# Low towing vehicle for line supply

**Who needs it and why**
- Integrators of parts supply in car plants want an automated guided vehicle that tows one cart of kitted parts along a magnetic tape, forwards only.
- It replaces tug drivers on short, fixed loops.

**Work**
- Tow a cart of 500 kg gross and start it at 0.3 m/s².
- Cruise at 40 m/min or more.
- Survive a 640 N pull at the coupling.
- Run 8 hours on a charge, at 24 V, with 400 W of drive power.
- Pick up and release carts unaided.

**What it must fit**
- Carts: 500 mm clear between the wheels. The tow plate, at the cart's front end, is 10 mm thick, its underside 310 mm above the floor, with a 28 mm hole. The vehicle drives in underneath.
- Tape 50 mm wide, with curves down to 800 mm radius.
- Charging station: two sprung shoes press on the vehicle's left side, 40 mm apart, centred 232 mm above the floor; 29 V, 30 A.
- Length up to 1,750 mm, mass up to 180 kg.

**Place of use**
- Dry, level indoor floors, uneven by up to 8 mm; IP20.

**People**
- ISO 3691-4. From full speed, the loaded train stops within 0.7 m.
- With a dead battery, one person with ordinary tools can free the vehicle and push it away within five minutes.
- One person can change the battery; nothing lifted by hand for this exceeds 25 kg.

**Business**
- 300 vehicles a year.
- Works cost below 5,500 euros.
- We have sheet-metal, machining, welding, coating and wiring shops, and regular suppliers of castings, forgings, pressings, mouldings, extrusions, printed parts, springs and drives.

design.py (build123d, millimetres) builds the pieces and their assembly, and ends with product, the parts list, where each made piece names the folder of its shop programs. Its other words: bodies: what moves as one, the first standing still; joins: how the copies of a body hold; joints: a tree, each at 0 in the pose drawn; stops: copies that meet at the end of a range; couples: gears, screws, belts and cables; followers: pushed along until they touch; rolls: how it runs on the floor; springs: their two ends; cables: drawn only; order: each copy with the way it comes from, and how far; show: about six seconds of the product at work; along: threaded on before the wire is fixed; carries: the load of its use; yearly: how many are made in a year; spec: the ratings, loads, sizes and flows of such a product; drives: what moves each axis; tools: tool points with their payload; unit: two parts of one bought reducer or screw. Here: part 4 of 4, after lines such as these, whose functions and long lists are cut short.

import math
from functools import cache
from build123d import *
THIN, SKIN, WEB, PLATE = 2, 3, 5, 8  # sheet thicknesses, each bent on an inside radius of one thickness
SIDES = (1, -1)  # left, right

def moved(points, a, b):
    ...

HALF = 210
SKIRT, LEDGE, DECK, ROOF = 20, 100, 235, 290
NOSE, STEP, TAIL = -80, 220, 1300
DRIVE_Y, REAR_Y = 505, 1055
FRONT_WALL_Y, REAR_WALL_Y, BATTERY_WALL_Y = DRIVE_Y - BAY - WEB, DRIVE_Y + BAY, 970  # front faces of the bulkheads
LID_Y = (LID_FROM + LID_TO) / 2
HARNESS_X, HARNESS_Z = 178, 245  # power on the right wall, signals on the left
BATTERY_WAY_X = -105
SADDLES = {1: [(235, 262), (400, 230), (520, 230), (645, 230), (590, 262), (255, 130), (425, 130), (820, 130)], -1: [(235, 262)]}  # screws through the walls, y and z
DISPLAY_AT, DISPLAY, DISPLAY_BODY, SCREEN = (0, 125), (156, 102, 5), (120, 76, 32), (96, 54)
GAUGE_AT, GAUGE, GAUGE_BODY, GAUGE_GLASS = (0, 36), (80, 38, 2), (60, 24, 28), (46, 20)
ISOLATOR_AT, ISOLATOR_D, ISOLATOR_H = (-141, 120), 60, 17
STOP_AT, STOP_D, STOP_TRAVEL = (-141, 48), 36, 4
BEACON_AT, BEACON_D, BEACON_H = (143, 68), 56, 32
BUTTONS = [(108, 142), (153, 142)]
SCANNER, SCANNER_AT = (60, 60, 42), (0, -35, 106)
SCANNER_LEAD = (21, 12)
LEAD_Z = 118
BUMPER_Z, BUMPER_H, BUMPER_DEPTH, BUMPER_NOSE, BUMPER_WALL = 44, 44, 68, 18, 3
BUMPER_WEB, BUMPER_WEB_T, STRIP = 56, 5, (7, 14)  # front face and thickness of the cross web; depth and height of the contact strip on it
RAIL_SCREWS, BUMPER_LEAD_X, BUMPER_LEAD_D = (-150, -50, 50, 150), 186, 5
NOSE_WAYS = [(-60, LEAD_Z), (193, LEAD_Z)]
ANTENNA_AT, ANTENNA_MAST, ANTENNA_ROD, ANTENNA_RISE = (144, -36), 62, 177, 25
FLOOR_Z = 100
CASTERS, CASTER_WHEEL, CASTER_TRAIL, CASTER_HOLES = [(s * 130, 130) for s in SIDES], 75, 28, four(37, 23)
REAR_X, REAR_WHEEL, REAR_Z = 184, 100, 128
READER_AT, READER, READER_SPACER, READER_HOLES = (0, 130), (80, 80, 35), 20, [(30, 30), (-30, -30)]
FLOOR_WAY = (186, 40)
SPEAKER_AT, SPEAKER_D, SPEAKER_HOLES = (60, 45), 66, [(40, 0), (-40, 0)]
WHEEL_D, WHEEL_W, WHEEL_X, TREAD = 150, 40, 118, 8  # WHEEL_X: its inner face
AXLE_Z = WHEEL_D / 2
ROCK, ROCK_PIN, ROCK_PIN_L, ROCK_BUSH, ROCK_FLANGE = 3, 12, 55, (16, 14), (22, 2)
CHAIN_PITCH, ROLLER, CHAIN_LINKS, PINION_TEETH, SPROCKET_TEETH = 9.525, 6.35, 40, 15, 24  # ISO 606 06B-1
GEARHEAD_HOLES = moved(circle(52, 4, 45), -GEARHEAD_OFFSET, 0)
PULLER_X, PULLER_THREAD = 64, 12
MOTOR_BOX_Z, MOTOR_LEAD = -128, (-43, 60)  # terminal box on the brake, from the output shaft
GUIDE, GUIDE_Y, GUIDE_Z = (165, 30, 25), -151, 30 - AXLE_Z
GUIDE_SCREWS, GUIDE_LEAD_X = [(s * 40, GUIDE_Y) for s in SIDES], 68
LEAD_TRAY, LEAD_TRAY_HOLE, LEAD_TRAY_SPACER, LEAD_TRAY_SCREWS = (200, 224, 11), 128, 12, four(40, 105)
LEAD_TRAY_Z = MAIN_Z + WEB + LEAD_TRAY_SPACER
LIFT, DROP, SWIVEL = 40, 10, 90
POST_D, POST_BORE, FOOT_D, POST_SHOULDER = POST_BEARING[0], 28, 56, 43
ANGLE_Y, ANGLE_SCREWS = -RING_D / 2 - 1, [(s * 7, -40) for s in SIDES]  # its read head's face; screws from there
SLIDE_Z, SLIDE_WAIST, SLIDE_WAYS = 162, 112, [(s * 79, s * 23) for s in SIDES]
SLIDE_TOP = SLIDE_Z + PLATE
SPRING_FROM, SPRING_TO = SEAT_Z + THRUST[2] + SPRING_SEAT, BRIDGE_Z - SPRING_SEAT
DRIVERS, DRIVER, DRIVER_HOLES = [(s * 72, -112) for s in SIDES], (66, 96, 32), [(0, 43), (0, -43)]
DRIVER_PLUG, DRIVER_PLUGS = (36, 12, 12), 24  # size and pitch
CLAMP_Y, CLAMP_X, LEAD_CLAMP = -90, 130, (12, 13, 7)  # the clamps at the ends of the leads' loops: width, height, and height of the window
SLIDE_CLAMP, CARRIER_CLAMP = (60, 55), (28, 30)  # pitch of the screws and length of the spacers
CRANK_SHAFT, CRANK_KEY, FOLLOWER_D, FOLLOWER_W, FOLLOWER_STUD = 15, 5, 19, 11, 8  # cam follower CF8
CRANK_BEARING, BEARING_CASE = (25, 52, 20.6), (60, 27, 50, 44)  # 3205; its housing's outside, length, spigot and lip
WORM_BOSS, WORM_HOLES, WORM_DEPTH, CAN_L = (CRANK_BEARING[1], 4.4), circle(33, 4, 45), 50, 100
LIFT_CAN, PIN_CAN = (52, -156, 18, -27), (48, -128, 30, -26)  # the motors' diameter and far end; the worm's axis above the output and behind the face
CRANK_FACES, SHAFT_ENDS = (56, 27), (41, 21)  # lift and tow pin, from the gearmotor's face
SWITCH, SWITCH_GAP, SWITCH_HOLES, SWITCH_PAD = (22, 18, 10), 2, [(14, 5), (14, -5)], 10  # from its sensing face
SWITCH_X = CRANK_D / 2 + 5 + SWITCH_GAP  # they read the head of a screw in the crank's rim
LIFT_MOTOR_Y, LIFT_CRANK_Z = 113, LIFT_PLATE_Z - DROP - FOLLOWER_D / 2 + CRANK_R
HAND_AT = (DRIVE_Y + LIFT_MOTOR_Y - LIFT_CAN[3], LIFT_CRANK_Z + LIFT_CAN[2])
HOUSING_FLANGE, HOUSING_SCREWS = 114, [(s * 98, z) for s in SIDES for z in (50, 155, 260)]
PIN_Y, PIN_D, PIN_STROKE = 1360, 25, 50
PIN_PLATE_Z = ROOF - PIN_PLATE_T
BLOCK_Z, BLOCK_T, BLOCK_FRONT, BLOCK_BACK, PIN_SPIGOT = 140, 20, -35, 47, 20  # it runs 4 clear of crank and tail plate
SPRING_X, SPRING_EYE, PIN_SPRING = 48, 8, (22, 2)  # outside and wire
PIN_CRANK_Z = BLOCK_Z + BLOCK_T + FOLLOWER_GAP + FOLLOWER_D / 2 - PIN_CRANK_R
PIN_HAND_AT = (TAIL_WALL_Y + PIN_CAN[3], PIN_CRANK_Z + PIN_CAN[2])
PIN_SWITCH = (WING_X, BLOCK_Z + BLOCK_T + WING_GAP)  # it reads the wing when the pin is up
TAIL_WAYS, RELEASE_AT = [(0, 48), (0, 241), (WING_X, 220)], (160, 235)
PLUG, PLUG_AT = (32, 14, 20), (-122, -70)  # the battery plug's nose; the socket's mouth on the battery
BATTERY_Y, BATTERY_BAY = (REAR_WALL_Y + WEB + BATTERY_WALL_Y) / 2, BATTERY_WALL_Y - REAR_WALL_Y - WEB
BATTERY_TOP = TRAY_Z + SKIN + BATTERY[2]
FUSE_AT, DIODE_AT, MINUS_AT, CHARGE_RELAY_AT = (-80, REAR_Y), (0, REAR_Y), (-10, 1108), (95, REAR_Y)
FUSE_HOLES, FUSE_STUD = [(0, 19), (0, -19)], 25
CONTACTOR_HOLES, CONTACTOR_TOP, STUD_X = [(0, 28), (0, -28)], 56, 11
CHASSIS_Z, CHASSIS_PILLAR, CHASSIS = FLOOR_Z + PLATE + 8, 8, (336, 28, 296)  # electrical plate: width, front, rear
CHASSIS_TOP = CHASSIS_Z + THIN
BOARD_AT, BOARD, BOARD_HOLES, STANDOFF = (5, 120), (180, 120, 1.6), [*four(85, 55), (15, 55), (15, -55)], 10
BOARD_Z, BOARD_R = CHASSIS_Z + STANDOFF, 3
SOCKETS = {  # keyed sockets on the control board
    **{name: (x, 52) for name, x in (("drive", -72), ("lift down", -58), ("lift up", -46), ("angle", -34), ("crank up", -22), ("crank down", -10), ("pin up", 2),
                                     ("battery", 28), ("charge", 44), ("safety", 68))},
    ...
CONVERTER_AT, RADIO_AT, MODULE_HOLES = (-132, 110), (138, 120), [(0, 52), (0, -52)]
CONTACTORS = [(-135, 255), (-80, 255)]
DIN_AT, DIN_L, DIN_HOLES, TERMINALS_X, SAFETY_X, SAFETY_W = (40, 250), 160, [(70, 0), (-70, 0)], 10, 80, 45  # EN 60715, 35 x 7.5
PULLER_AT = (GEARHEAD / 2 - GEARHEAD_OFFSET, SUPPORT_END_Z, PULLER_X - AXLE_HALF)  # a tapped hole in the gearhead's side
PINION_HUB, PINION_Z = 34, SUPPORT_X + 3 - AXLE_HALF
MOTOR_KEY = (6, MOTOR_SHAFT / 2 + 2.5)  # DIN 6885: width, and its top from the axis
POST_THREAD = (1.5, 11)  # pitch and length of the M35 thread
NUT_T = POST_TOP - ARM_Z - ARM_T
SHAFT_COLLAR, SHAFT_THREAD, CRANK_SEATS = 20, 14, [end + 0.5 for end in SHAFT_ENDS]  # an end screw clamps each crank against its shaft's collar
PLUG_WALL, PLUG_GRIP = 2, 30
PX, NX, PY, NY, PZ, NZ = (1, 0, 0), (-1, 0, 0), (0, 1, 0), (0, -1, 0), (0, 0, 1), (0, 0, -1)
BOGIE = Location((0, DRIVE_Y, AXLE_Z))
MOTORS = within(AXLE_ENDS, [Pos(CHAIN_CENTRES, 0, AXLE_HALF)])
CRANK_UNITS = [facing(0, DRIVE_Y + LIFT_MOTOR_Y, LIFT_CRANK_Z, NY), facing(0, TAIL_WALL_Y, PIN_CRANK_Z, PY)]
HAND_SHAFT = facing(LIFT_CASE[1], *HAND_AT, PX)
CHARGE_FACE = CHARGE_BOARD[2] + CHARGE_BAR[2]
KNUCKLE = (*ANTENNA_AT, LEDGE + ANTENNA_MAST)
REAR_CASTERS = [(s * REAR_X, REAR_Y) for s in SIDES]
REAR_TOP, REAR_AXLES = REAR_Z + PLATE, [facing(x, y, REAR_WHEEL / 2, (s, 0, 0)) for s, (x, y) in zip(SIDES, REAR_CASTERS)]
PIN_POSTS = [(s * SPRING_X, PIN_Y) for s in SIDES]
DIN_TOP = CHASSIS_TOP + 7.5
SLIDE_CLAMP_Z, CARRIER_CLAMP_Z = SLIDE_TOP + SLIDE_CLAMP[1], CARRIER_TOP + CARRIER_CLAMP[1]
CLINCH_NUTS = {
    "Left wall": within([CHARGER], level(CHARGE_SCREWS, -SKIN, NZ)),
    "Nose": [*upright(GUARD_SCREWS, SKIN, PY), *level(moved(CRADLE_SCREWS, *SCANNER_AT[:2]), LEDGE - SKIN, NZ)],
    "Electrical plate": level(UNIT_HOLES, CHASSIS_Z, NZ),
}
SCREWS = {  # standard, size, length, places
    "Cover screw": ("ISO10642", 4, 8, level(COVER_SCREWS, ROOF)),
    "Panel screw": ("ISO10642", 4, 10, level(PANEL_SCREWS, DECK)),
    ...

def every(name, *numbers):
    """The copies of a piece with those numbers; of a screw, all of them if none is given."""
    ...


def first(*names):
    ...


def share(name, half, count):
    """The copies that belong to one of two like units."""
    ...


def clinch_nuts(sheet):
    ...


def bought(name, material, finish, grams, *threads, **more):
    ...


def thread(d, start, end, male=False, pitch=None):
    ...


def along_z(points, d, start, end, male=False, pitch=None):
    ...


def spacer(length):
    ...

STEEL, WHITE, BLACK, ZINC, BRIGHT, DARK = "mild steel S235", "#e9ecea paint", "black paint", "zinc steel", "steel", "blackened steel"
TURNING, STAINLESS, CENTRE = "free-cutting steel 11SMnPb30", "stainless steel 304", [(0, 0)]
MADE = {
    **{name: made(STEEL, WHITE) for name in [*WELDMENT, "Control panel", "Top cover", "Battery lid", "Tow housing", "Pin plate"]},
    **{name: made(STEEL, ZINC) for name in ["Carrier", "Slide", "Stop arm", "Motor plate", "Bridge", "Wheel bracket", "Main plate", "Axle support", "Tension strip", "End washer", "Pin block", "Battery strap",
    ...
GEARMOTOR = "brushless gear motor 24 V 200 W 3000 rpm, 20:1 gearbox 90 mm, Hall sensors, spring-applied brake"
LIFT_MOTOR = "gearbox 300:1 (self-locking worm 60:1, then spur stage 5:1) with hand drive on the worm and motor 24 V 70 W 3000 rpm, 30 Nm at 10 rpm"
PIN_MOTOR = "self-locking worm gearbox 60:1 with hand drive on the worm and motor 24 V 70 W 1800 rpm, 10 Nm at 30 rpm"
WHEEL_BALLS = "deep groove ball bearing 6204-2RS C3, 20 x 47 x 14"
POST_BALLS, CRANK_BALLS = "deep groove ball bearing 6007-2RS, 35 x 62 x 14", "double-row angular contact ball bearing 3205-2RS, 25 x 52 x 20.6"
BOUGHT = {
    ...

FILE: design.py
    "Gearmotor": bought(GEARMOTOR, "aluminium A380", "#2a2c2e paint", 3500, *along_z(GEARHEAD_HOLES, 8, 0, -16), thread(5, PULLER_AT, (PULLER_AT[0] - PULLER_THREAD, *PULLER_AT[1:]))),
    "Motor shaft": bought(GEARMOTOR, "steel C45", BRIGHT, 120),
    "Motor washer": {"bought": "ISO7089 M8"},
    "Guide bolt": bought("shoulder screw ISO 7379 10 x 10, M8", "alloy steel 42CrMo4", DARK, 20, *along_z(CENTRE, 8, 0, -13, True)),
    "Motor sprocket": bought("sprocket 06B-1, 15 teeth, bore 18 with keyway", "steel C45", DARK, 95, thread(5, (0, PINION_HUB / 2 - 1, 4), (0, MOTOR_KEY[1], 4))),
    "Wheel sprocket": bought("plate sprocket 06B-1, 24 teeth, bore 34", "steel C45", DARK, 120),
    "Chain": bought("roller chain 06B-1, pitch 9.525, 381 mm long", "steel C45", DARK, 155),
    "Inner ring": bought(WHEEL_BALLS, "bearing steel 100Cr6", BRIGHT, 36),
    "Outer ring": bought(WHEEL_BALLS, "bearing steel 100Cr6", BRIGHT, 70),
    "Circlip": bought("circlip DIN 472 47 x 1.75", "spring steel", DARK, 7, flexible=True),
    "Guide sensor": bought("magnetic guide sensor 24 V 1 W, 160 mm, RS-485", "aluminium 6063-T6", "black anodised aluminium", 250, *along_z(moved(GUIDE_SCREWS, 0, -GUIDE_Y), 4, GUIDE[2], GUIDE[2] - 8)),
    "Post inner ring": bought(POST_BALLS, "bearing steel 100Cr6", BRIGHT, 55),
    "Post outer ring": bought(POST_BALLS, "bearing steel 100Cr6", BRIGHT, 100),
    "Lock nut": bought("slotted lock nut KM7, M35x1.5", "steel C45", DARK, 70, *along_z(CENTRE, POST_D, 0, NUT_T, False, POST_THREAD[0])),
    "Code ring": bought("absolute code ring 35 x 76 for an angle sensor", "aluminium 6061-T6", "black anodised aluminium", 55),
    "Angle sensor": bought("angle sensor read head 24 V 1 W, 0 to 10 V", "PBT-GF30", "black plastic", 50),
    "Column bushing": bought("sealed triple-length linear ball bearing 20 x 40 x 118 with square flange and pilot, static moment 98 Nm", "bearing steel 100Cr6", DARK, 705),
    "Thrust bearing": bought("thrust ball bearing 51100", "bearing steel 100Cr6", BRIGHT, 20),  # its washers and balls are drawn as one ring
    "Die spring": bought("die spring 27 x 250, extra light load, 4.7 N/mm", "spring steel", "yellow paint", 220),
    "Cage screw": bought("shoulder screw 6 x 80, M5", "alloy steel 42CrMo4", DARK, 21, *along_z(CENTRE, 5, 0, -10, True)),
    "Driver": bought("brushless motor driver 24 V 20 A, RS-485, with safe torque off, safely limited speed, a separate brake supply and a brake chopper", "aluminium 6063-T6", "black anodised aluminium", 280),
    **{name: spacer(length) for name, length in (("Chassis pillar", CHASSIS_PILLAR), ("Tray spacer", LEAD_TRAY_SPACER), ("Slide spacer", SLIDE_CLAMP[1]), ("Carrier spacer", CARRIER_CLAMP[1]))},
    "Slide clamp": bought("rubber-lined cable clamp, window 50 x 7", "PA6", "black plastic", 9),
    "Carrier clamp": bought("rubber-lined cable clamp, window 18 x 7", "PA6", "black plastic", 5),
    "Blanking plug": bought("snap-in blanking plug for a 12 mm hole", "PA6", "#e9ecea plastic", 1),
    **{name: bought(unit, "aluminium A380", "aluminium", grams, *along_z(WORM_HOLES, 5, 0, -12)) for name, unit, grams in (("Lift motor", LIFT_MOTOR, 1700), ("Pin motor", PIN_MOTOR, 1400))},
    **{name: bought(unit, "steel C45", BRIGHT, grams, *along_z(CENTRE, 6, end, end - SHAFT_THREAD))
       for name, unit, grams, end in zip(("Lift shaft", "Pin shaft"), (LIFT_MOTOR, PIN_MOTOR), (410, 105), SHAFT_ENDS)},
    "Hand shaft": bought(LIFT_MOTOR, "steel C45", BRIGHT, 55),
    "Crank inner ring": bought(CRANK_BALLS, "bearing steel 100Cr6", BRIGHT, 55),
    "Crank outer ring": bought(CRANK_BALLS, "bearing steel 100Cr6", BRIGHT, 125),
    "Crank washer": bought("large washer ISO 7093 M6, 18 x 1.6", STEEL, ZINC, 3),
    "Cam follower": bought("cam follower CF8, roller 19 x 11", "bearing steel 100Cr6", BRIGHT, 28, *along_z(CENTRE, FOLLOWER_STUD, -10, -20, True)),  # roller and stud as one
    "Follower nut": {"bought": "ISO4032 M8"},
    "Limit switch": bought("inductive limit switch 24 V PNP, 4 mm", "PBT-GF30", "yellow plastic", 15),
    "Pin switch": bought("inductive limit switch 24 V PNP, 6 mm", "PBT-GF30", "yellow plastic", 15),
    "Linear bearing": bought("linear ball bearing 25 x 40 x 59 with square flange and pilot", "bearing steel 100Cr6", BRIGHT, 300),
    "Pin bush": bought("wrapped plain bush ISO 3547 25 x 28 x 12, PTFE lined", "phosphor bronze", "bronze", 11),
    "Pin clip": bought("circlip DIN 471 25 x 1.2", "spring steel", DARK, 2, flexible=True),
    "Pin washer": {"bought": "ISO7089 M24"},
    "Spring post": bought("spring anchor M5 with eye", "steel C45", DARK, 4, *along_z(CENTRE, 5, 0, -8, True)),
    "Battery": bought("LiFePO4 battery 25.6 V 72 Ah with protection circuit, thermistor, shunt and charge counter on RS-485, 80 A fuse and keyed socket", "ABS V0", "#30343a plastic", 20000),
    "Battery plug": bought("keyed two-pole power plug 50 A with four signal pins", "PC V0", "red plastic", 40),
    "Charge nut": {"bought": "ISO4032 M6"},
    "Cable lug": bought("ring lug 6 mm2 for M6", "copper", "tin", 1),  # its barrel is left off
    "Fuse": bought("bolt-down fuse 40 A 58 V in its holder, with stud boots", "PA6-GF30 V0", "black plastic", 70),
    "Charge diode": bought("ideal diode module 50 A 60 V, with stud boots", "PA6-GF30 V0", "black plastic", 80),
    "Minus post": bought("insulated terminal post M6, with stud boot", "PA6-GF30 V0", "black plastic", 30),
    "Contactor": bought("DC contactor 50 A, coil 24 V 3 W with diode, mirror contact and stud boots", "PBT-GF30 V0", "black plastic", 190),
    "Standoff": {"bought": "STANDOFF M3x10"},
    "Converter": bought("buck-boost converter 24 V to 24 V 60 W with fuse", "aluminium 5052-H32", "aluminium", 290),
    "Radio": bought("radio modem 2.4 GHz 24 V 2 W, RS-485", "aluminium 6063-T6", "#27508c paint", 140),
    "DIN rail": bought("mounting rail EN 60715 35 x 7.5 x 160", "steel DC01", ZINC, 55),
    "Terminals": bought("terminal block for rail, 57 A, three potentials, with ways fused at 20, 20, 7.5 and 5 A", "PA6 V0", "grey plastic", 160),

    "Safety relay": bought("two-channel safety relay 24 V 3 W with inputs for stop button, contact strip and scanner, four outputs", "PA6 V0", "yellow plastic", 290),
    "Bulkhead grommet": bought("grommet 30 x 34 x 5", "rubber EPDM", "black rubber", 4),
    "Plate grommet": bought("grommet 18 x 22 x 8", "rubber EPDM", "black rubber", 3),
    "Slide grommet": bought("grommet 30 x 34 x 8", "rubber EPDM", "black rubber", 5),
    "Nose grommet": bought("grommet 7 x 10 x 3", "rubber EPDM", "black rubber", 1),
    "Tail grommet": bought("grommet 7 x 10 x 6", "rubber EPDM", "black rubber", 1),
    "Cable saddle": bought("cable tie saddle with M4 insert", "PA6", "black plastic", 3, *along_z(CENTRE, 4, 0, 7)),
    **{name: {"bought": f"{standard} M{d}x{length}"} for name, (standard, d, length, _) in SCREWS.items()},
    "Bridge screw": bought("countersunk socket screw DIN 7991 M8 x 60, threaded to the head", "alloy steel 42CrMo4", DARK, 22, *along_z(CENTRE, 8, -5, -60, True)),
}
HANDS = {"left": 0, "right": 1}

BODIES = {
    "frame": first("Left wall"),
    "drive slide": [*first("Slide", "Sleeve", "Lift plate", "Angle sensor", "Slide clamp"), *every("Column bushing", 1, 2, 3, 4),
                    *(c for name in ("Post outer ring", "Lift pillar", "Buffer", "Driver", "Slide grommet", "Slide spacer", "Clamp screw") for c in every(name, 1, 2)),
                    *(c for name in ("Sleeve screw", "Bushing screw", "Lift screw", "Driver screw", "Angle screw") for c in every(name))],
    "post": [*first("Post", "Post bush", "Code ring", "Stop arm", "Lock nut", "Thrust bearing", "Spring foot", "Cage screw", "Die spring"), *every("Post inner ring", 1, 2), *every("Rock bush", 1, 2)],
    "bogie": [*first("Axle", "Rock pin", "Main plate", "Debris plate", "Guide sensor", "Cable tray"),
              *(c for name in ("Axle support", "Gearmotor", "Chain", "Collar", "End washer", "Chain guard", "Tension strip") for c in every(name, 1, 2)),
              *(c for name in ("Inner ring", "Motor washer", "Guide bolt", "Tray spacer") for c in every(name, 1, 2, 3, 4)),
              *(c for name in ("Axle screw", "Motor screw", "Puller screw", "Wheel screw", "Main screw", "Debris screw", "Guide screw", "Tray screw") for c in every(name))],
    **{f"{hand} wheel": [*(f"{name}-{k + 1}" for name in ("Hub", "Tread", "Wheel sprocket", "Circlip")), *share("Outer ring", k, 2), *share("Sprocket screw", k, 4)] for hand, k in HANDS.items()},
    **{f"{hand} motor": [f"{name}-{k + 1}" for name in ("Motor shaft", "Motor sprocket", "Pinion screw")] for hand, k in HANDS.items()},
    "lift crank": first("Lift shaft", "Crank", "Crank inner ring", "Flag screw", "Cam follower", "Follower nut", "Crank washer", "Crank screw"),
    "pin crank": [*first("Pin shaft", "Pin crank"), *(f"{name}-2" for name in ("Flag screw", "Cam follower", "Follower nut", "Crank washer", "Crank screw"))],
    "hand drive": first("Hand shaft"),
    "tow pin": [*first("Tow pin", "Pin block", "Block screw", "Pin clip", "Pin washer", "Pin buffer"), *every("Spring post", 1, 2)],
    **{f"{hand} {body}": [f"{name}-{k + 1}"] for hand, k in HANDS.items() for body, name in (("caster", "Caster fork"), ("front wheel", "Caster wheel"), ("rear wheel", "Rear wheel"))},
    "lid": ["Battery lid-1", *every("Pull", 1, 2)],
    "antenna": first("Antenna rod"),
    "isolator": first("Isolator knob"),
    "stop": first("Stop head"),
}


def joint(name, kind, on, at, axis, **more):
    return {"name": name, "type": kind, "on": on, "moves": name, "at": list(at), "axis": list(axis), **more}


JOINTS = [
    # over a dip in the floor the slide also sinks by DROP; its range here begins at a level floor
    joint("drive slide", "slide", "frame", (0, DRIVE_Y, SLIDE_Z), PZ, range=[0, LIFT]),
    joint("post", "hinge", "drive slide", (0, DRIVE_Y, SLIDE_Z), PZ, range=[-SWIVEL, SWIVEL]),
    joint("bogie", "hinge", "post", BOGIE.position, PY, range=[-ROCK, ROCK], after={"lift crank": 180}),
    *(joint(f"{hand} wheel", "hinge", "bogie", (SIDES[k] * (WHEEL_X + WHEEL_W / 2), DRIVE_Y, AXLE_Z), PX) for hand, k in HANDS.items()),
    *(joint(f"{hand} motor", "hinge", "bogie", MOTORS[k].position, PX) for hand, k in HANDS.items()),
    joint("lift crank", "hinge", "frame", CRANK_UNITS[0].position, PY, range=[0, 180]),
    joint("hand drive", "hinge", "frame", HAND_SHAFT.position, PX),
    joint("pin crank", "hinge", "frame", CRANK_UNITS[1].position, PY, range=[0, 180]),
    joint("tow pin", "slide", "frame", (0, PIN_Y, PIN_PLATE_Z), PZ, range=[-PIN_STROKE, 0]),
    *(joint(f"{hand} caster", "hinge", "frame", (*CASTERS[k], FLOOR_Z - 12), PZ) for hand, k in HANDS.items()),
    *(joint(f"{hand} front wheel", "hinge", f"{hand} caster", (CASTERS[k][0], CASTERS[k][1] + CASTER_TRAIL, CASTER_WHEEL / 2), PX) for hand, k in HANDS.items()),
    *(joint(f"{hand} rear wheel", "hinge", "frame", (*REAR_CASTERS[k], REAR_WHEEL / 2), PX) for hand, k in HANDS.items()),
    joint("lid", "slide", "frame", (0, LID_Y, ROOF), PZ, range=[0, 60], loose=True),
    joint("antenna", "hinge", "frame", KNUCKLE, PY, range=[0, 90 - ANTENNA_RISE], holds_by=first("Antenna foot", "Antenna rod")),
    joint("isolator", "hinge", "frame", (*ISOLATOR_AT, DECK), PZ, range=[0, 90], holds_by=first("Isolator base", "Isolator knob")),
    joint("stop", "slide", "frame", (*STOP_AT, DECK), PZ, range=[-STOP_TRAVEL, 0], holds_by=first("Stop button", "Stop head")),
]

WALLS = first("Left wall", "Right wall")
JOINS = [
    # MIG fillet welds, stitched along the walls
    *([wall, other, "weld"] for wall in WALLS for other in first("Nose", "Front bulkhead", "Rear bulkhead", "Battery bulkhead", "Tail plate", "Nose floor", "Caster plate", "Roof frame", "Tail strip", "Panel frame")),
    *([*first(a, b), "weld"] for a, b in (("Roof frame", "Front bulkhead"), ("Roof frame", "Rear bulkhead"), ("Roof frame", "Tail plate"), ("Nose floor", "Front bulkhead"), ("Nose floor", "Nose"),
                                         ("Drive ledge", "Front bulkhead"), ("Caster plate", "Battery bulkhead"), ("Tail strip", "Roof frame"), ("Panel frame", "Nose"), ("Motor plate", "Carrier"),
                                         ("Battery tray", "Rear bulkhead"), ("Battery tray", "Battery bulkhead"), ("Pin plate", "Tow housing"), ("Scanner cradle", "Scanner foot"))),
    *([pillar, "Carrier-1", "weld"] for pillar in every("Pillar", 1, 2)),
    *([lug, "Front bulkhead-1", "weld"] for lug in every("Lifting lug", 1, 2)),
    ["Drive ledge-2", "Rear bulkhead-1", "weld"], *([f"Bay shield-{k + 1}", wall, "weld"] for k, wall in enumerate(WALLS)),
    *([*first(a, b), "press"] for a, b in (("Rock pin", "Axle"), ("Pin bush", "Pin plate"), ("Pin buffer", "Tow pin"))),
    *([f"{name}-{k}", f"{seat}-1", "press"] for name, seat in (("Rock bush", "Post"), ("Post outer ring", "Sleeve"), ("Dowel", "Carrier")) for k in (1, 2)),
    *([ring, f"Hub-{k + 1}", "press"] for k in HANDS.values() for ring in share("Outer ring", k, 2)),
    *([nut, f"{sheet}-1", "press"] for sheet in CLINCH_NUTS for nut in clinch_nuts(sheet)),
    *([standoff, "Electrical plate-1", "press"] for standoff in every("Standoff", *range(1, len(BOARD_HOLES) + 1))),
    *([f"Tread-{k}", f"Hub-{k}", "overmould"] for k in (1, 2)),
    *([pull, "Battery lid-1", "snap"] for pull in every("Pull", 1, 2)),
    *([*first(a, b), "snap"] for a, b in (("Gauge", "Control panel"), ("Terminals", "DIN rail"), ("Safety relay", "DIN rail"), ("Battery plug", "Battery"), ("Blanking plug", "Left wall"))),
    ["Blanking plug-2", "Right wall-1", "snap"],
    *([f"Bulkhead grommet-{k + 1}", f"{wall} bulkhead-1", "snap"] for k, wall in enumerate(["Front"] * 2 + ["Rear"] * 2 + ["Battery"] * 3)),
    ["Plate grommet-1", "Nose floor-1", "snap"], *([grommet, "Slide-1", "snap"] for grommet in every("Slide grommet", 1, 2)),
    *([grommet, "Nose-1", "snap"] for grommet in every("Nose grommet", 1, 2, 3)), *([grommet, "Tail plate-1", "snap"] for grommet in every("Tail grommet", 1, 2, 3)),
    *([f"Reflective tape-{k + 1}", wall, "glue"] for k, wall in enumerate(WALLS)),
    *([other, "Bumper-1", "glue"] for other in ["Bumper rail-1", "Contact strip-1", *every("Bumper plug", 1, 2)]),  # the rail's T holds the bumper; a dab at each end stops it sliding
    ["Battery pad-1", "Rear bulkhead-1", "glue"], ["Battery pad-2", "Battery bulkhead-1", "glue"],
    *([*first(a, b), "glue"] for a, b in (("Card window", "Card frame"), ("Gauge glass", "Gauge"))),  # as sold
    ["Card frame-1", "Top cover-1", "magnet"], ["Antenna foot-1", "Nose-1", "magnet"],
]


def step(copies, way=PZ, travel=40, **more):
    return {"put": [copies] if isinstance(copies, str) else copies, "from": list(way), "travel": travel, **more}


def screwed(name, *numbers, clear=2):
    """One step for each way from which those screws come."""
    *_, length, places = SCREWS[name]
    ways = {}
    for k in numbers or range(1, len(places) + 1):
        ways.setdefault(tuple(round(v) for v in Plane(places[k - 1]).z_dir), []).append(f"{name}-{k}")
    return [step(copies, way, length + clear) for way, copies in ways.items()]


def group(name, *steps):
    return {"group": name, "steps": list(steps)}


def wheel_steps(hand, k):
    """One side of the bogie: gearmotor and support, then wheel and chain."""
    n, out, back = k + 1, (SIDES[k], 0, 0), (-SIDES[k], 0, 0)
    own = lambda count: range(k * count + 1, (k + 1) * count + 1)
    return [
        group(f"{hand} support", {"put": [f"Axle support-{n}"]}, step([f"Gearmotor-{n}", f"Motor shaft-{n}"], back, 60), step(share("Guide bolt", k, 2), out, 25),
              step(f"Motor sprocket-{n}", out), *screwed("Pinion screw", n)),
        step(f"@{hand} support", out, 260), *screwed("Axle screw", *own(4)), step(f"Collar-{n}", out, 80),
        group(f"{hand} wheel", {"put": [f"Hub-{n}"]}, {"put": [f"Tread-{n}"], "in_place": "poured"}, *(step([f"Inner ring-{i}", f"Outer ring-{i}"], out, 50) for i in own(2)), step(f"Circlip-{n}", out, 15),
              step(f"Wheel sprocket-{n}", back, 15), *screwed("Sprocket screw", *own(4))),
        step(f"@{hand} wheel", out, 70), step(f"End washer-{n}", out, 15), *screwed("Wheel screw", n), {"put": [f"Chain-{n}"], "in_place": "wound"},  # closed by its connecting link
    ]


def rear_wheel_steps(hand, k):
    n, back = k + 1, (-SIDES[k], 0, 0)
    outer, inner = share("Wheel bracket", k, 2)
    return [group(f"{hand} rear wheel", {"put": [outer]}, step([f"Rear wheel-{n}", f"Wheel sleeve-{n}"], back), step(inner, back), *screwed("Rear axle", n), step(f"Axle nut-{n}", back, 10)),
            step(f"@{hand} rear wheel", NZ, 130)]


def clinched(sheet, way):
    return [{"put": first(sheet)}, step(clinch_nuts(sheet), way, 5)]


def crank_steps(name, n, out, travel):
    """The follower goes into the crank, and the crank onto its shaft."""
    back = tuple(-v for v in out)
    return [group(name.lower(), {"put": first(name)}, step(f"Cam follower-{n}", out, 22), step(f"Follower nut-{n}", back, 12), *screwed("Flag screw", n)),
            step(f"@{name.lower()}", out, travel), step(f"Crank washer-{n}", out, 20), *screwed("Crank screw", n, clear=18)]


ORDER = [
    # the body: clinch nuts go into the loose sheets, then it is welded and coated
    {"put": first("Roof frame")}, step(first("Front bulkhead", "Rear bulkhead", "Tail plate"), NZ), step("Drive ledge-1", PY), step("Drive ledge-2", NY), step(every("Lifting lug", 1, 2), PY), step("Nose floor-1", NY),
    group("left wall", *clinched("Left wall", NX)), step("@left wall", PX, 60), step("Right wall-1", NX, 60), step(every("Bay shield", 1, 2), NZ, 200),
    group("rear frame", {"put": first("Battery bulkhead")}, step("Caster plate-1", PY), step("Battery tray-1", NY)), {"put": ["@rear frame"], "path": [[0, 3, 0], [0, 0, -270]]},
    group("nose", {"put": first("Nose")}, step(clinch_nuts("Nose")[:2], PY, 5), step(clinch_nuts("Nose")[2:], NZ, 5)), step("@nose", NY, 100), step("Panel frame-1", PZ, 80), step("Tail strip-1"),
    step(every("Bulkhead grommet", *range(1, 8)), NY, 15), step("Plate grommet-1", PZ, 15), step([*every("Nose grommet", 1, 2, 3), *every("Tail grommet", 1, 2, 3)], NY, 15),
    *(step(f"Cable saddle-{k + 1}", (-side, 0, 0), 90) for k, side in enumerate(s for s in SIDES for _ in SADDLES[s])), *screwed("Saddle screw"), step("Blanking plug-1", PX, 10), step("Blanking plug-2", NX, 10),
    # under the body
    step("Bumper rail-1", NY), step("Bumper beam-1", NZ, 90), *screwed("Rail screw"),
    step("Sweeper-1", NY, 10), step("Sweeper strip-1", NY, 10), *screwed("Sweeper screw"), step("Speaker-1", NZ, 90), *screwed("Speaker screw"),
    *(step([f"Caster top-{n}", f"Caster fork-{n}", f"Caster wheel-{n}"], NZ, 100) for n in (1, 2)), *screwed("Caster screw"),
    *(s for hand, k in HANDS.items() for s in rear_wheel_steps(hand, k)), *screwed("Bracket screw"),
    step("Reader spacer-1", NZ, 90), step("Tag reader-1", NZ, 90), *screwed("Reader screw"),
    # the drive, built on the bench
    group("drive",
          {"put": first("Axle")},
          group("post", {"put": first("Post")}, *({"put": [f"Rock bush-{k + 1}"], "path": [[0, -s * 12.5, 0], [0, 0, -40]]} for k, s in enumerate(SIDES))),
          step("@post", PZ, 60), step("Rock pin-1", NY, 60),
          *(s for hand, k in HANDS.items() for s in wheel_steps(hand, k)),
          group("guide", {"put": first("Debris plate")}, step("Guide sensor-1", NZ), *screwed("Guide screw")), step("@guide", NY),
          step("Tension strip-1", PY), step("Tension strip-2", NY), *screwed("Debris screw"),
          # the puller screws tighten the chains, then the motors are clamped
          *screwed("Puller screw"), *(step(share("Motor washer", k, 2), (s, 0, 0), 10) for k, s in enumerate(SIDES)), *screwed("Motor screw"),
          step("Main plate-1", PZ, 130), step(every("Chain guard", 1, 2), PZ, 120), *screwed("Main screw"),
          step(every("Tray spacer", 1, 2, 3, 4), PZ, 10), step("Cable tray-1", PZ, 100), *screwed("Tray screw"),
          group("slide", {"put": first("Slide")},
                group("sleeve", {"put": first("Sleeve")}, step(first("Post inner ring", "Post outer ring"), NZ, 20), step("Post bush-1", PZ, 70), step(["Post inner ring-2", "Post outer ring-2"], PZ, 20)),
                step("@sleeve", PZ, 60), *screwed("Sleeve screw"), step(every("Slide grommet", 1, 2), PZ, 15),
                step(every("Lift pillar", 1, 2)), *screwed("Lift screw", 1, 2), step(every("Buffer", 1, 2), PZ, 70), step(every("Slide spacer", 1, 2), PZ, 10),
                step(every("Driver", 1, 2)), *screwed("Driver screw"),
                # the bushings' screws stay finger-tight until the columns have lined the bushings up
                step(every("Column bushing", 1, 2, 3, 4), NZ, 20), *screwed("Bushing screw")),
          step("@slide", PZ, 110), step("Code ring-1"), step("Angle sensor-1", PZ, 50), *screwed("Angle screw"), step("Stop arm-1"), step("Lock nut-1"),
          group("carrier", {"put": first("Carrier")}, step("Motor plate-1"), step(every("Pillar", 1, 2)), step(every("Dowel", 1, 2), PZ, 15),
                step(every("Column", 1, 2, 3, 4), NZ), *screwed("Column screw"), step(every("Carrier spacer", 1, 2, 3, 4), PZ, 10),
                group("lift motor", {"put": first("Crank housing")}, step(first("Crank inner ring", "Crank outer ring"), PY, 30), step(first("Lift motor", "Lift shaft", "Hand shaft"), PY, 45)),
                {"put": ["@lift motor"], "path": [[0, 6, 0], [0, 0, 90]]}, *screwed("Lift motor screw"),
                step(every("Switch pad", 1, 2), NY, 15), step(every("Limit switch", 1, 2), NY, 15), *screwed("Pad screw", 1, 2, 3, 4), *crank_steps("Crank", 1, NY, 45)),
          step("@carrier", PZ, 180), step("Lift plate-1", PZ, 60), *screwed("Lift screw", 3, 4),
          step(["Slide clamp-1", *every("Carrier clamp", 1, 2)]), *screwed("Clamp screw"), step("Thrust bearing-1", PZ, 130),
          group("spring", {"put": first("Spring foot")}, step("Die spring-1"), step("Spring rod-1", PZ, 100), step("Cage screw-1", PZ, 180)),
          step("@spring", PZ, 130), step("Bridge-1"), *screwed("Bridge screw")),
    step("@drive", NZ, 290), *screwed("Carrier screw"),
    # the coupling
    {"put": first("Pin motor", "Pin shaft"), "path": [[0, -24, 0], [0, 0, -200]]}, *screwed("Worm screw"), *crank_steps("Pin crank", 2, PY, 25),
    step(every("Switch pad", 3, 4, 5), PY, 15), step([*every("Limit switch", 3, 4), "Pin switch-1"], PY, 15), *screwed("Pad screw", *range(5, 11)),
    step("Key switch-1", PY, 50), step("Ring nut-3", NY, 40),
    group("coupling",
          {"put": first("Tow housing")}, step("Pin plate-1"), step("Pin bush-1"), step("Linear bearing-1", NZ, 260), *screwed("Bearing screw"), step(every("Spring post", 3, 4), NZ, 12),
          step("Guide rod-1", NZ, 12),
          group("pin", {"put": first("Pin block")}, step("Tow pin-1"), *screwed("Block screw"), step(every("Spring post", 1, 2), PZ, 12),
                *(step(ring, PZ, 140) for ring in first("Pin clip", "Pin washer", "Pin buffer"))),
          step("@pin", NZ, 330),
          step(every("Pin spring", 1, 2), NY, 80)),
    step("@coupling", PY, 60), step(share("Housing washer", 0, len(HOUSING_SCREWS)), PY, 10), *screwed("Housing screw"),
    # supply and electrics
    group("charging plate", {"put": first("Charge board")}, step(every("Charge bar", 1, 2), PX, 10), *screwed("Charge stud"), step(every("Charge nut", 1, 2, 3, 4), NX, 20),
          step(every("Cable lug", 1, 2), NX, 10), step(every("Charge nut", 5, 6), NX, 10)),
    step("@charging plate", PX), *screwed("Charge screw"),
    step([*first("Fuse", "Charge diode", "Minus post"), "Contactor-3"], PZ, 170), *screwed("Supply screw"), step(every("Chassis pillar", 1, 2, 3, 4), PZ, 10),
    group("electrics", *clinched("Electrical plate", NZ), step(every("Standoff", *range(1, len(BOARD_HOLES) + 1)), NZ, 12), step("Control board-1"), *screwed("Board screw"),
          step([*first("Converter", "Radio", "DIN rail"), *every("Contactor", 1, 2)]), *screwed("Unit screw"), step(first("Terminals", "Safety relay"))),
    {"put": ["@electrics"], "path": [[0, -9, 0], [0, 0, 200]]}, *screwed("Chassis screw"),
    # the nose
    group("bumper", {"put": first("Bumper")}, step("Contact strip-1", PX, 420)), step("@bumper", PX, 420), step("Bumper plug-1", PX, 12), step("Bumper plug-2", NX, 12),
    step("Scanner guard-1", PZ, 60), *screwed("Guard screw"),
    group("scanner", {"put": first("Scanner foot")}, step("Scanner cradle-1"), step(first("Scanner", "Scanner hood"), PZ, 50), *screwed("Scanner screw")), step("@scanner", NY, 90), *screwed("Cradle screw"),
    step(first("Antenna foot", "Antenna rod"), NY, 60),
    group("panel", {"put": first("Control panel")}, step(first("Display", "Screen")), step(every("Display nut", 1, 2, 3, 4), NZ, 10), step(first("Gauge", "Gauge glass")),
          step(first("Isolator base", "Isolator knob")), step("Isolator-1", NZ), *screwed("Isolator screw"),
          step(first("Stop button", "Stop head"), PZ, 50), step(["Beacon-1", *every("Button", 1, 2)]), step([*every("Ring nut", 1, 2), *every("Button nut", 1, 2)], NZ, 45)),
    step("Panel gasket-1", PZ, 70), step(every("Panel washer", 1, 2, 3, 4), PZ, 10), step("@panel", PZ, 120), *screwed("Panel screw"),
    # battery and covers
    step("Battery pad-1", PY), step("Battery pad-2", NY), step("Battery-1", PZ, 260), step("Battery plug-1", PY, 25),
    {"put": first("Battery strap"), "path": [[0, 22, 0], [0, 0, 120]]}, *screwed("Strap screw"),
    step("Top cover-1"), *screwed("Cover screw"), step(first("Card frame", "Card window")),
    group("lid", {"put": first("Battery lid")}, step(every("Pull", 1, 2))), step("@lid"), step("Reflective tape-1", PX, 10), step("Reflective tape-2", NX, 10),
]

# ================================================================ harness
BEND = 3.3  # bend radius, in diameters
RED, DARK_LEAD, GREY, ORANGE = "red plastic", "black rubber", "grey plastic", "orange plastic"
PAD_Z = BOARD_Z + BOARD[2]
AHEAD = FRONT_WALL_Y - 28  # where the harness turns after the front bulkhead
PLUG_Z, PLUG_X = SLIDE_TOP + DRIVER[2] + DRIVER_PLUG[2] / 2, DRIVERS[0][0] - DRIVER_PLUG[0] / 2  # the inner ends of the drivers' plugs
SUPPLY_Y, SIGNAL_Y, PHASE_Y = (DRIVE_Y + DRIVERS[0][1] + k * DRIVER_PLUGS for k in (-1, 0, 1))
LOOP_START = 15  # the middle of each side's leads in the slide's clamp
LOOP_X, LOOP_Y = (LOOP_START + CLAMP_X) / 2, DRIVE_Y + CLAMP_Y + LEAD_CLAMP[0] / 2  # the middle of the loops between slide and carrier
LOOP_FROM, LOOP_TO = (z + LEAD_CLAMP[1] / 2 for z in (SLIDE_CLAMP_Z, CARRIER_CLAMP_Z))
TERMINAL_TOP, RELAY_TOP, RELAY_Y = DIN_TOP + 32, DIN_TOP + 76, DIN_AT[1] + 32
POLE_Y, POLE_Z = BATTERY_Y + PLUG_AT[1] + PLUG_GRIP, BATTERY_TOP + PLUG_WALL + PLUG[1] / 2
FUSE_Z, RELAY_Z, STUD_Z = REAR_TOP + 22, REAR_TOP + CONTACTOR_TOP - 7, CHASSIS_TOP + CONTACTOR_TOP - 7
SAFETY_Y, STUD_TIP = DIN_AT[1] - 38, HALF + CHARGE_FACE - SCREWS["Charge stud"][2]


def run(d, *corners, body="frame"):
    """Points and directions along straight lengths between those corners, each corner rounded."""
    points = [Vector(c) for c in corners]
    ways = [(b - a).normalized() for a, b in zip(points, points[1:])]
    path = [(points[0], ways[0])]
    for point, before, after in zip(points[1:], ways, ways[1:]):
        reach = BEND * d * math.tan(math.radians(before.get_angle(after)) / 2)
        path += [(point - before * reach, before), (point + after * reach, after)] if reach > 0.2 else []
    return [[body, [round(v, 2) for v in point], [round(v, 4) for v in way]] for point, way in [*path, (points[-1], ways[-1])]]


def cable(d, finish, *corners):
    return {"d": d, "finish": finish, "through": run(d, *corners)}


def from_slide(d, finish, start, x, bend, *onward):
    """A lead that runs from those corners to its place x in the slide's clamp, lies in a level half circle to the carrier's clamp,
    and turns off to its lane on the wall at that y. The half circle, of radius 52 or more, only tilts as the slide moves."""
    side = math.copysign(1, x)
    radius, out = LOOP_X - abs(x), 2 * side * LOOP_X - x
    riding = run(d, *start, (x, start[-1][1], LOOP_FROM), (x, LOOP_Y, LOOP_FROM), body="drive slide")
    crown = ["frame", [side * LOOP_X, LOOP_Y + radius, LOOP_TO], [side, 0, 0]]
    return {"d": d, "finish": finish, "through": [*riding, crown, *run(d, (out, LOOP_Y, LOOP_TO), (out, bend, LOOP_TO), *onward)]}


def socket(name, z):
    """The corner above one of the board's sockets, and the socket."""
    x, y = moved([SOCKETS[name]], *BOARD_AT)[0]
    return [(x, y, z), (x, y, PAD_Z)]


SIGNALS = ["charge", "battery", "pin up", "crank down", "crank up", "angle", "lift up", "lift down", "drive"]
SIGNAL_LANES = dict(zip(SIGNALS, [(5, -8), (5, -3), (-5, -8), (0, -8), (0, -3), (0, 8), (-5, 2), (5, 2), (-5, 7)]))  # those from behind stay below the hand drive's key
POWER_LANES = {"plus": (-8, -5), "minus": (8, -5), "left driver": (7, 3), "right driver": (2, 10), "lift motor": (-7, 4), "pin motor": (0, -10)}


def signal(name, y):
    """From that place on the left wall to the board."""
    x, z = moved([SIGNAL_LANES[name]], HARNESS_X, HARNESS_Z)[0]
    low, turn = PAD_Z + 28 + 4.5 * SIGNALS.index(name), AHEAD + 5 - (z - HARNESS_Z + 8)
    above, pad = socket(name, low)
    return [(x, y, z), (x, turn, z), (x, turn, low), (x, above[1], low), above, pad]


def power(name, *ys):
    """Places on the right wall."""
    x, z = moved([POWER_LANES[name]], -HARNESS_X, HARNESS_Z)[0]
    return [(x, y, z) for y in ys]


def to_terminals(name, y, x):
    start, turn = power(name, y, AHEAD)
    return [start, turn, (x, AHEAD, turn[2]), (x, AHEAD, TERMINAL_TOP)]


def drive_loop(d, start, wider, on_bogie):
    """A lead that leaves the bogie at that angle and winds once round the sleeve, outward, as a flat spiral under the slide."""
    path = run(d, *on_bogie, body="bogie")
    for turned in (0, 45, 90, 135, 180, 270, 315):
        c, s = math.cos(math.radians(start + turned)), math.sin(math.radians(start + turned))
        radius, z = wider + SPIRAL[0] + (SPIRAL[1] - SPIRAL[0]) * turned / 360, SPIRAL_Z[0] + (SPIRAL_Z[1] - SPIRAL_Z[0]) * min(turned / 90, 1)
        path.append(["bogie" if turned <= 180 else "drive slide", [round(radius * c, 2), round(DRIVE_Y + radius * s, 2), z], [round(-s, 4), round(c, 4), 0]])
    return path


def motor_lead(k):
    """It rises through the slide to its driver, which stands on the other side."""
    s, gland, rise = -SIDES[k], tuple((MOTORS[k] * Pos(*MOTOR_LEAD, MOTOR_BOX_Z)).position), BEND * MOTOR_CABLE
    x, y, z = s * SPIRAL[1], DRIVE_Y + s * rise, PLUG_Z + 0.5
    up = run(MOTOR_CABLE, (x, DRIVE_Y - s, SPIRAL_Z[1]), (x, y, SPIRAL_Z[1]), (x, y, z), (x, PHASE_Y + DRIVER_PLUG[1] / 2, z), body="drive slide")
    return {"d": MOTOR_CABLE, "finish": ORANGE, "through": [*drive_loop(MOTOR_CABLE, 90 - 90 * s, 0, [gland, (gland[0], gland[1] + 10 * s, gland[2])]), *up]}


def guide_lead():
    """It rises through the slide and joins the drivers' RS-485 lead."""
    x, y, low = SPIRAL[1] + 8, DRIVE_Y + SLIDE_WAYS[0][1] + 4, SPIRAL_Z[0] + 1
    start, plug = (GUIDE_LEAD_X, DRIVE_Y + GUIDE_Y), PLUG_X + DRIVER_PLUG[0]
    loop = drive_loop(4, 0, 7, [(*start, AXLE_Z + GUIDE_Z + GUIDE[2] + 10), (*start, low), (70, DRIVE_Y - 110, low), (70, DRIVE_Y - 60, low)])
    up = run(4, (x, DRIVE_Y, SPIRAL_Z[1]), (x, y, SPIRAL_Z[1]), (x, y, PLUG_Z), (plug + 11, PHASE_Y + 10, PLUG_Z), (plug, SIGNAL_Y, PLUG_Z), body="drive slide")
    return {"d": 4, "finish": GREY, "through": [*loop, *up]}


MOTOR_CABLE, SPIRAL, SPIRAL_Z = 9, (48, 76), (135, AXLE_Z + LEAD_TRAY_Z + THIN + 5)  # three phases of 1.5 mm2, five Hall cores and the brake's two; the spirals' radii and heights
SWITCH_BACK, LIFT_SWITCH_Y = SWITCH_X + SWITCH[0], DRIVE_Y + LIFT_MOTOR_Y - BEARING_CASE[1] - PLATE - SWITCH_PAD - SWITCH[2] / 2
BRAKE_LANE, RELEASE_LANE = moved([(-10, 3), (10, -2)], HARNESS_X, HARNESS_Z)
MINUS_X, MINUS_Y = MINUS_AT
TAIL_SWITCH_Y, ANGLE_LEAD = TAIL + SWITCH_PAD + SWITCH[2] / 2, (LOOP_START - 5, DRIVE_Y + ANGLE_Y - 33, 192)
PIN_LEAD_Y, PIN_LEAD_Z = PIN_HAND_AT  # the motor's lead leaves on the worm's axis
BAR_STUD, DIODE_STUD = (CHARGE_RELAY_AT[0] + s * STUD_X for s in SIDES)
YELLOW = "yellow plastic"

# Clamps hold the ends of the loops to the slide and the carrier. Elsewhere ties on the saddles and the main plate hold the leads; they are not drawn, and bundled cores stand as one cable
# Rails:
#   battery 25.6 V, 72 Ah, fused inside: keyed plug, 40 A fuse, 6 mm2, isolator, then the two below
#   motors 25.6 V, 32 A peak: contactors 1 and 2 in series, terminals; a 20 A way and 2.5 mm2 to each driver (13 A peak), a 7.5 A way and 1 mm2 to the board's relays (6 A)
#   logic 24 V, 2.5 A: 6 mm2 from contactor 1's input stud to a 5 A way of the terminals, converter, control board, which makes 5 V, 0.5 A for itself
#   charging 29 V, 30 A: bars, contactor 3, diode, fuse, battery. The board closes the contactor at the station and opens it before it drives off;
#     its coil takes the regulated 24 V through the stop button's third contact and a 0.5 A fuse on the board. The diode keeps the bars dead
#     if the contactor welds, and the board reads its mirror contact. A flat battery takes a hand charger in its socket.
# The battery's management unit counts the charge through its shunt, and tells the board charge, cell voltages and temperature by RS-485, whether the contactors are in or not.
# Each drive motor takes phases, Hall sensors and brake in one lead from its driver; both drivers and the guide sensor share one RS-485 lead to the board.
# The lift and pin motors hang on reversing relays of the board, and each stops on its crank's two switches; the fifth switch tells that the pin has found its hole.
# The board also reads steering angle, scanner, start button, safety relay and the brakes' supply; it works beacon, speaker and a run signal to the safety relay;
# tag reader, display, gauge, radio and battery are on its second RS-485 line.
# Stop button, key switch, bumper strip, the scanner's two stop outputs, run signal and reset button go to the safety relay. It drops contactors 1 and 2,
# the drivers' safe torque off inputs and both poles of the brakes' supply. At 0.74 m/s the train stops in 0.5 m with all delays; the scanner's long field reaches 0.9 m.
# Two complementary 24 V outputs choose the scanner's field. The board reads both back, and the scanner stops the vehicle if they are alike.
# The long field's line also goes to the drivers' safely limited speed inputs: without it they allow 0.3 m/s, for which the short field is enough.
# While it is held turned, the key switch on the tail first opens both channels of the safety relay and then feeds the brakes, by one contact in each pole,
# so that a stopped vehicle can be pushed. The board gives no run signal if it finds the brakes' supply live with the relay off. Without power the hand drives lift the wheels and lower the tow pin.
CABLES = [
    # battery and charging
    cable(7, RED, (PLUG_AT[0] - 8, POLE_Y, POLE_Z), (PLUG_AT[0] - 8, 860, POLE_Z), (BATTERY_WAY_X - 5, 930, HARNESS_Z), (BATTERY_WAY_X - 5, 1010, HARNESS_Z),
          (FUSE_AT[0] - FUSE_STUD, 1010, FUSE_Z), (FUSE_AT[0] - FUSE_STUD, REAR_Y - 6, FUSE_Z)),
    cable(7, DARK_LEAD, (PLUG_AT[0] + 8, POLE_Y, POLE_Z), (PLUG_AT[0] + 8, 860, POLE_Z), (BATTERY_WAY_X + 5, 930, HARNESS_Z), (BATTERY_WAY_X + 5, 1010, HARNESS_Z),
          (MINUS_X, MINUS_Y, HARNESS_Z), (MINUS_X, MINUS_Y, FUSE_Z + 9)),
    cable(7, RED, (FUSE_AT[0] + FUSE_STUD, REAR_Y + 6, FUSE_Z), (FUSE_AT[0] + FUSE_STUD, 1100, FUSE_Z), *power("plus", 1100, 280), (-198, 235, 200),
          (-198, 76, 195), (-151, 76, 195), (-151, 106, 195)),
    cable(7, DARK_LEAD, (MINUS_X, MINUS_Y + 6, FUSE_Z), (MINUS_X, 1145, FUSE_Z), (-110, 1145, 240), *to_terminals("minus", 1145, TERMINALS_X - 28)),
    cable(7, RED, (FUSE_AT[0] + FUSE_STUD + 6, REAR_Y, FUSE_Z), (DIODE_AT[0] - FUSE_STUD - 6, REAR_Y, FUSE_Z)),
    cable(7, RED, (DIODE_AT[0] + FUSE_STUD + 6, REAR_Y, FUSE_Z), (42, REAR_Y, FUSE_Z), (67, REAR_Y, RELAY_Z), (DIODE_STUD - 6, REAR_Y, RELAY_Z)),
    cable(7, RED, (STUD_TIP, 926, 252), (174, 926, 252), (174, 1015, 252), (BAR_STUD, REAR_Y, 252), (BAR_STUD, REAR_Y, RELAY_Z + 8)),
    cable(7, DARK_LEAD, (STUD_TIP, 786, 212), (167, 786, 212), (167, 850, 212), (168, 910, 244), (168, 990, 244), (155, 1040, 210), (155, MINUS_Y, 180), (60, MINUS_Y, FUSE_Z), (MINUS_X + 6, MINUS_Y, FUSE_Z)),
    cable(4, GREY, (PLUG_AT[0], POLE_Y, POLE_Z + 5), (PLUG_AT[0], 860, POLE_Z + 5), (BATTERY_WAY_X, 930, HARNESS_Z + 8), (BATTERY_WAY_X, 1000, HARNESS_Z + 8),
          (BATTERY_WAY_X + 40, 1090, 262), (HARNESS_X + 5, 1090, 262), *signal("battery", 1040)),
    # isolator, contactors, converter; the leads to the panel have loops that let it be lifted 150 mm
    cable(7, RED, (-129, 106, 195), (-129, 76, 195), (-172, 76, 168), (-172, 190, 168), (-146, 225, STUD_Z), (-146, 249, STUD_Z)),
    cable(7, RED, (-118, 255, STUD_Z), (-97, 255, STUD_Z)),
    cable(7, RED, (-63, 255, STUD_Z), (TERMINALS_X - 32, 255, STUD_Z)),
    cable(7, RED, (-146, 255, STUD_Z + 8), (-146, 255, 200), (-60, 255, 200), (TERMINALS_X - 28, 228, 200), (TERMINALS_X - 28, 228, TERMINAL_TOP)),
    cable(5, DARK_LEAD, (-18, 222, 141), (-18, 198, 141), (CONVERTER_AT[0], 198, 141), (CONVERTER_AT[0], 175, 147), (CONVERTER_AT[0], 151, 147)),
    cable(4, DARK_LEAD, (CONVERTER_AT[0] + 12, 79, 147), *socket("logic supply", 147)),
    cable(5, DARK_LEAD, (-11, 222, 150), (-11, 192, 150), (-77, 192, 172), *socket("motor supply", 172)),
    # motors
    *(from_slide(7, DARK_LEAD, [(s * PLUG_X, SUPPLY_Y, PLUG_Z)], x, bend, *to_terminals(name, bend - 58, way))
      for name, s, x, bend, way in (("left driver", -1, -LOOP_START - 4, 388, TERMINALS_X - 14), ("right driver", 1, -LOOP_START + 4, 394, TERMINALS_X))),
    motor_lead(0), motor_lead(1),
    cable(5, DARK_LEAD, *((LIFT_CAN[1] + 10, HAND_AT[0] - LIFT_CAN[0] / 2 - y, HAND_AT[1]) for y in (0, 20)), *power("lift motor", 550, 262),
          (-90, 232, 215), (-77, 205, 156), *socket("lift motor", 156)),
    cable(5, DARK_LEAD, (-PIN_CAN[1], PIN_LEAD_Y, PIN_LEAD_Z), (160, PIN_LEAD_Y, PIN_LEAD_Z), (160, 1215, PIN_LEAD_Z), (-178, 1215, PIN_LEAD_Z),
          *power("pin motor", 1050, 276), (-90, 244, 222), (-72, 228, 205), (-77, 205, 164), *socket("pin motor", 164)),
    # signals from the drive bay and the tail
    from_slide(4, GREY, [(PLUG_X, SIGNAL_Y - 3, PLUG_Z + 3)], LOOP_START, 391, *signal("drive", 335)),
    *({"d": 4, "finish": finish, "through": run(4, *((s * PLUG_X, SIGNAL_Y + y, PLUG_Z - 3) for s in SIDES), body="drive slide")} for finish, y in ((GREY, -3), (YELLOW, 3))),
    guide_lead(),
    cable(3, GREY, (SWITCH_BACK, LIFT_SWITCH_Y, LIFT_CRANK_Z), (130, LIFT_SWITCH_Y, LIFT_CRANK_Z), *signal("lift up", LIFT_SWITCH_Y)),
    cable(3, GREY, (-SWITCH_BACK, LIFT_SWITCH_Y, LIFT_CRANK_Z), (-92, LIFT_SWITCH_Y, LIFT_CRANK_Z), (-92, 603, LIFT_CRANK_Z), (-92, 603, 275), (120, 603, 275), *signal("lift down", 603)),
    from_slide(3, GREY, [ANGLE_LEAD, (ANGLE_LEAD[0], SIGNAL_Y - 9, ANGLE_LEAD[2])], ANGLE_LEAD[0], 394, *signal("angle", 340)),

    *(cable(3, GREY, (x, TAIL_SWITCH_Y, z), (x, TAIL_SWITCH_Y, way), (x, turn, way), *onward) for z, (x, way), turn, onward in zip(
        (PIN_CRANK_Z - SWITCH_BACK, PIN_CRANK_Z + SWITCH_BACK, PIN_SWITCH[1] + SWITCH[0]), TAIL_WAYS, (1180, 1260, 1230),
        ([(0, 1180, 210), *signal("crank up", 1150)], signal("crank down", 1220), signal("pin up", 1190)))),
    cable(4, GREY, (CHARGE_RELAY_AT[0] + 21, 1065, REAR_TOP + 16), (183, 1065, REAR_TOP + 16), *signal("charge", 1065)),
    # the nose
    cable(3, DARK_LEAD, (ANTENNA_AT[0] + 18, ANTENNA_AT[1], LEDGE + 4), (180, ANTENNA_AT[1], LEDGE + 4), (NOSE_WAYS[1][0], -16, LEAD_Z), (NOSE_WAYS[1][0], 16, LEAD_Z), (RADIO_AT[0], 16, 143), (RADIO_AT[0], 79, 143)),
    cable(4, GREY, (RADIO_AT[0] - 12, 155, 143), *socket("radio", 143)),
    cable(4, GREY, (-15, 100, DECK - DISPLAY_BODY[2]), (-15, 100, 186), (-15, 150, 186), (55, 150, 186), (55, 68, 170), *socket("display", 160)),
    cable(3, GREY, (-20, GAUGE_AT[1], DECK - GAUGE_BODY[2]), (-20, GAUGE_AT[1], 190), (-85, GAUGE_AT[1], 190), (-85, 105, 185), (-35, 105, 165), *socket("gauge", 160)),
    cable(3, GREY, (*BEACON_AT, DECK - 24), (*BEACON_AT, 192), (BEACON_AT[0], 25, 192), (45, 25, 185), (45, 52, 178), (87, 52, 172), *socket("beacon", 168)),
    cable(3, GREY, (*BUTTONS[0], DECK - 30), (*BUTTONS[0], 186), (BUTTONS[0][0], 95, 186), (165, 95, 180), (165, 135, 165), *socket("start", 160)),
    cable(4, GREY, (0, READER_AT[1] - 50, 63), (0, FLOOR_WAY[1] + 3, 63), (FLOOR_WAY[0] - 3, FLOOR_WAY[1] + 3, 63), (FLOOR_WAY[0] - 3, FLOOR_WAY[1] + 3, 158), *socket("reader", 158)),
    cable(3, GREY, (SPEAKER_AT[0] + SPEAKER_D / 2, SPEAKER_AT[1], 80), *((x, FLOOR_WAY[1] - 3, z) for x, z in ((140, 80), (FLOOR_WAY[0] - 3, 80), (FLOOR_WAY[0] - 3, 150))),
          (socket("speaker", 150)[0][0], FLOOR_WAY[1] - 3, 150), *socket("speaker", 150)),
    # the stop circuit
    cable(4, YELLOW, (*STOP_AT, DECK - 42), (*STOP_AT, 172), (-108, 60, 172), (-108, 196, 172), (-60, 196, 190), (74, 196, 190), (74, SAFETY_Y, 190)),
    cable(4, YELLOW, (BUMPER_LEAD_X, NOSE - BUMPER_WEB, BUMPER_Z), (BUMPER_LEAD_X, 0, BUMPER_Z), (FLOOR_WAY[0] + 3, FLOOR_WAY[1] - 2, BUMPER_Z), (FLOOR_WAY[0] + 3, FLOOR_WAY[1] - 2, 135),
          (FLOOR_WAY[0] + 3, 196, 135), (130, 196, 135), (86, 196, 170), (86, SAFETY_Y, 170)),
    cable(4, DARK_LEAD, (-SCANNER[0] / 2 - 8, SCANNER_AT[1] + SCANNER_LEAD[0], LEAD_Z), (NOSE_WAYS[0][0], SCANNER_AT[1] + SCANNER_LEAD[0], LEAD_Z), (NOSE_WAYS[0][0], 16, LEAD_Z),
          (NOSE_WAYS[0][0], 40, 135), (105, 40, 135), (105, 180, 135), (98, 198, 135), (98, SAFETY_Y, 135)),
    cable(3, YELLOW, (BUTTONS[1][0], BUTTONS[1][1] - 7, 210), (BUTTONS[1][0], 105, 210), (196, 105, 204), (196, 196, 204), (96, 196, 196), (96, SAFETY_Y, 196)),
    cable(4, GREY, (73, SAFETY_Y, 146), *socket("safety", 146)),
    cable(4, GREY, (64, SAFETY_Y, 148), (64, 190, 148), (18, 190, 148), (18, 95, 148), (-55, 95, 148), *socket("scanner", 148)),
    *(cable(3, YELLOW, (SAFETY_X - SAFETY_W / 2, SAFETY_Y + 4, z), (x, SAFETY_Y + 2, z), (x, y - 21, z)) for (x, y), z in zip(CONTACTORS, (134, 129))),
    from_slide(4, YELLOW, [(PLUG_X, SIGNAL_Y + 3, PLUG_Z + 3)], LOOP_START + 5, 388, *((BRAKE_LANE[0], y, BRAKE_LANE[1]) for y in (330, RELAY_Y)),
               (SAFETY_X + 14, RELAY_Y, BRAKE_LANE[1]), (SAFETY_X + 14, RELAY_Y, RELAY_TOP)),
    cable(5, YELLOW, (RELEASE_AT[0], TAIL - 42, RELEASE_AT[1]), (RELEASE_AT[0], 1248, RELEASE_AT[1]), *((RELEASE_LANE[0], y, RELEASE_LANE[1]) for y in (1220, RELAY_Y)),
          (RELEASE_LANE[0], RELAY_Y, 277), (SAFETY_X, RELAY_Y, 277), (SAFETY_X, RELAY_Y, RELAY_TOP)),
]

WHEEL_RPM = 3000 / 20 * PINION_TEETH / SPROCKET_TEETH
# Spring (400 N) and weight put 750 N on the treads, which grip to about 450 N; a cart of 500 kg started at 0.3 m/s2 needs 320 N.
RATED_PULL, PEAK_PULL = 430, 640  # N from the motors

product = {
    "name": "Towing automated guided vehicle",
    "yearly": 300,
    "pieces": {**{name: {"folder": name.lower().replace(" ", "_"), **piece} for name, piece in MADE.items()}, **BOUGHT},
    "bodies": BODIES,
    "joins": JOINS,
    "joints": JOINTS,
    "stops": [
        *({"joint": "post", "at": s * SWIVEL, "between": ["Stop arm-1", f"Buffer-{k + 1}"]} for k, s in enumerate(SIDES)),
        *({"joint": "bogie", "at": s * ROCK, "between": first("Axle", "Post")} for s in SIDES),
        {"joint": "tow pin", "at": 0, "between": first("Pin buffer", "Linear bearing")},
        {"joint": "stop", "at": -STOP_TRAVEL, "between": first("Stop head", "Stop button")},
    ],
    "couples": [*({"follows": f"{hand} motor", "drive": f"{hand} wheel", "between": [f"Motor sprocket-{k + 1}", f"Wheel sprocket-{k + 1}"], "belt": f"Chain-{k + 1}"} for hand, k in HANDS.items()),
                {"follows": "hand drive", "drive": "lift crank", "ratio": 300, "between": first("Hand shaft", "Lift shaft"), "unit": True}],
    "followers": [{"joint": "drive slide", "between": first("Lift plate", "Cam follower"), "toward": -1},
                  {"joint": "tow pin", "between": ["Pin block-1", "Cam follower-2"], "toward": 1}],
    "springs": [
        {"copy": "Die spring-1", "from": ["post", [0, DRIVE_Y, SPRING_FROM]], "to": ["frame", [0, DRIVE_Y, SPRING_TO]]},
        *({"copy": f"Pin spring-{k + 1}", "from": ["tow pin", [*at, BLOCK_Z + BLOCK_T + SPRING_EYE]], "to": ["frame", [*at, PIN_PLATE_Z - SPRING_EYE]]} for k, at in enumerate(PIN_POSTS)),
    ],
    "rolls": {"along": list(NY), "wheels": [[f"{hand} {wheel}", f"{name}-{k + 1}"] for hand, k in HANDS.items() for wheel, name in (("wheel", "Tread"), ("front wheel", "Caster wheel"), ("rear wheel", "Rear wheel"))]},
    "drives": [
        *({"joint": f"{hand} wheel", "by": [f"Gearmotor-{k + 1}", f"Motor shaft-{k + 1}"], "rated": 16, "peak": 24, "speed": 6 * WHEEL_RPM, "brake": True} for hand, k in HANDS.items()),
        {"joint": "lift crank", "by": first("Lift motor", "Lift shaft"), "rated": 30, "peak": 40, "speed": 60},  # spring and weight ask 21 N m
        {"joint": "pin crank", "by": first("Pin motor", "Pin shaft"), "rated": 10, "peak": 15, "speed": 180},
    ],
    "tools": [{"on": "Tow pin-1", "at": [0, PIN_Y, ROOF + PIN_STROKE / 2], "payload_kg": 0}],  # the cart's weight stays on its casters; its pull is under "carries"
    "carries": [{"on": ["Tow pin-1"], "newtons": RATED_PULL, "way": list(PY)}],
    "cables": CABLES,
    "order": ORDER,
    "show": [
        {"move": {"pin crank": 180}, "seconds": 0.8},
        {"move": {"pin crank": 0}, "seconds": 0.8},
        {"move": {"roll": 600}, "seconds": 2},
        {"move": {"post": 60}, "seconds": 0.8},
        {"move": {"post": 0}, "seconds": 0.8},
        {"move": {"lift crank": 180}, "seconds": 0.8},
        {"move": {"lift crank": 0}, "seconds": 0.8},
    ],
    "spec": {
        "grams": 140000,
        "volts": 24, "watts": 400, "run_hours": 8, "ip": 20,  # for dry indoor floors
        "work": [{"drive": "lift crank", "by": "motor", "out": "drive slide", "travel": LIFT, "rated": 30000},
                 {"drive": "pin crank", "by": "motor", "out": "tow pin", "travel": PIN_STROKE, "rated": 10000}],
        "loads": [{"on": "Tow pin-1", "newtons": PEAK_PULL, "way": list(PY), "at": [0, PIN_Y, ROOF + PIN_STROKE / 2]}],
    },
}
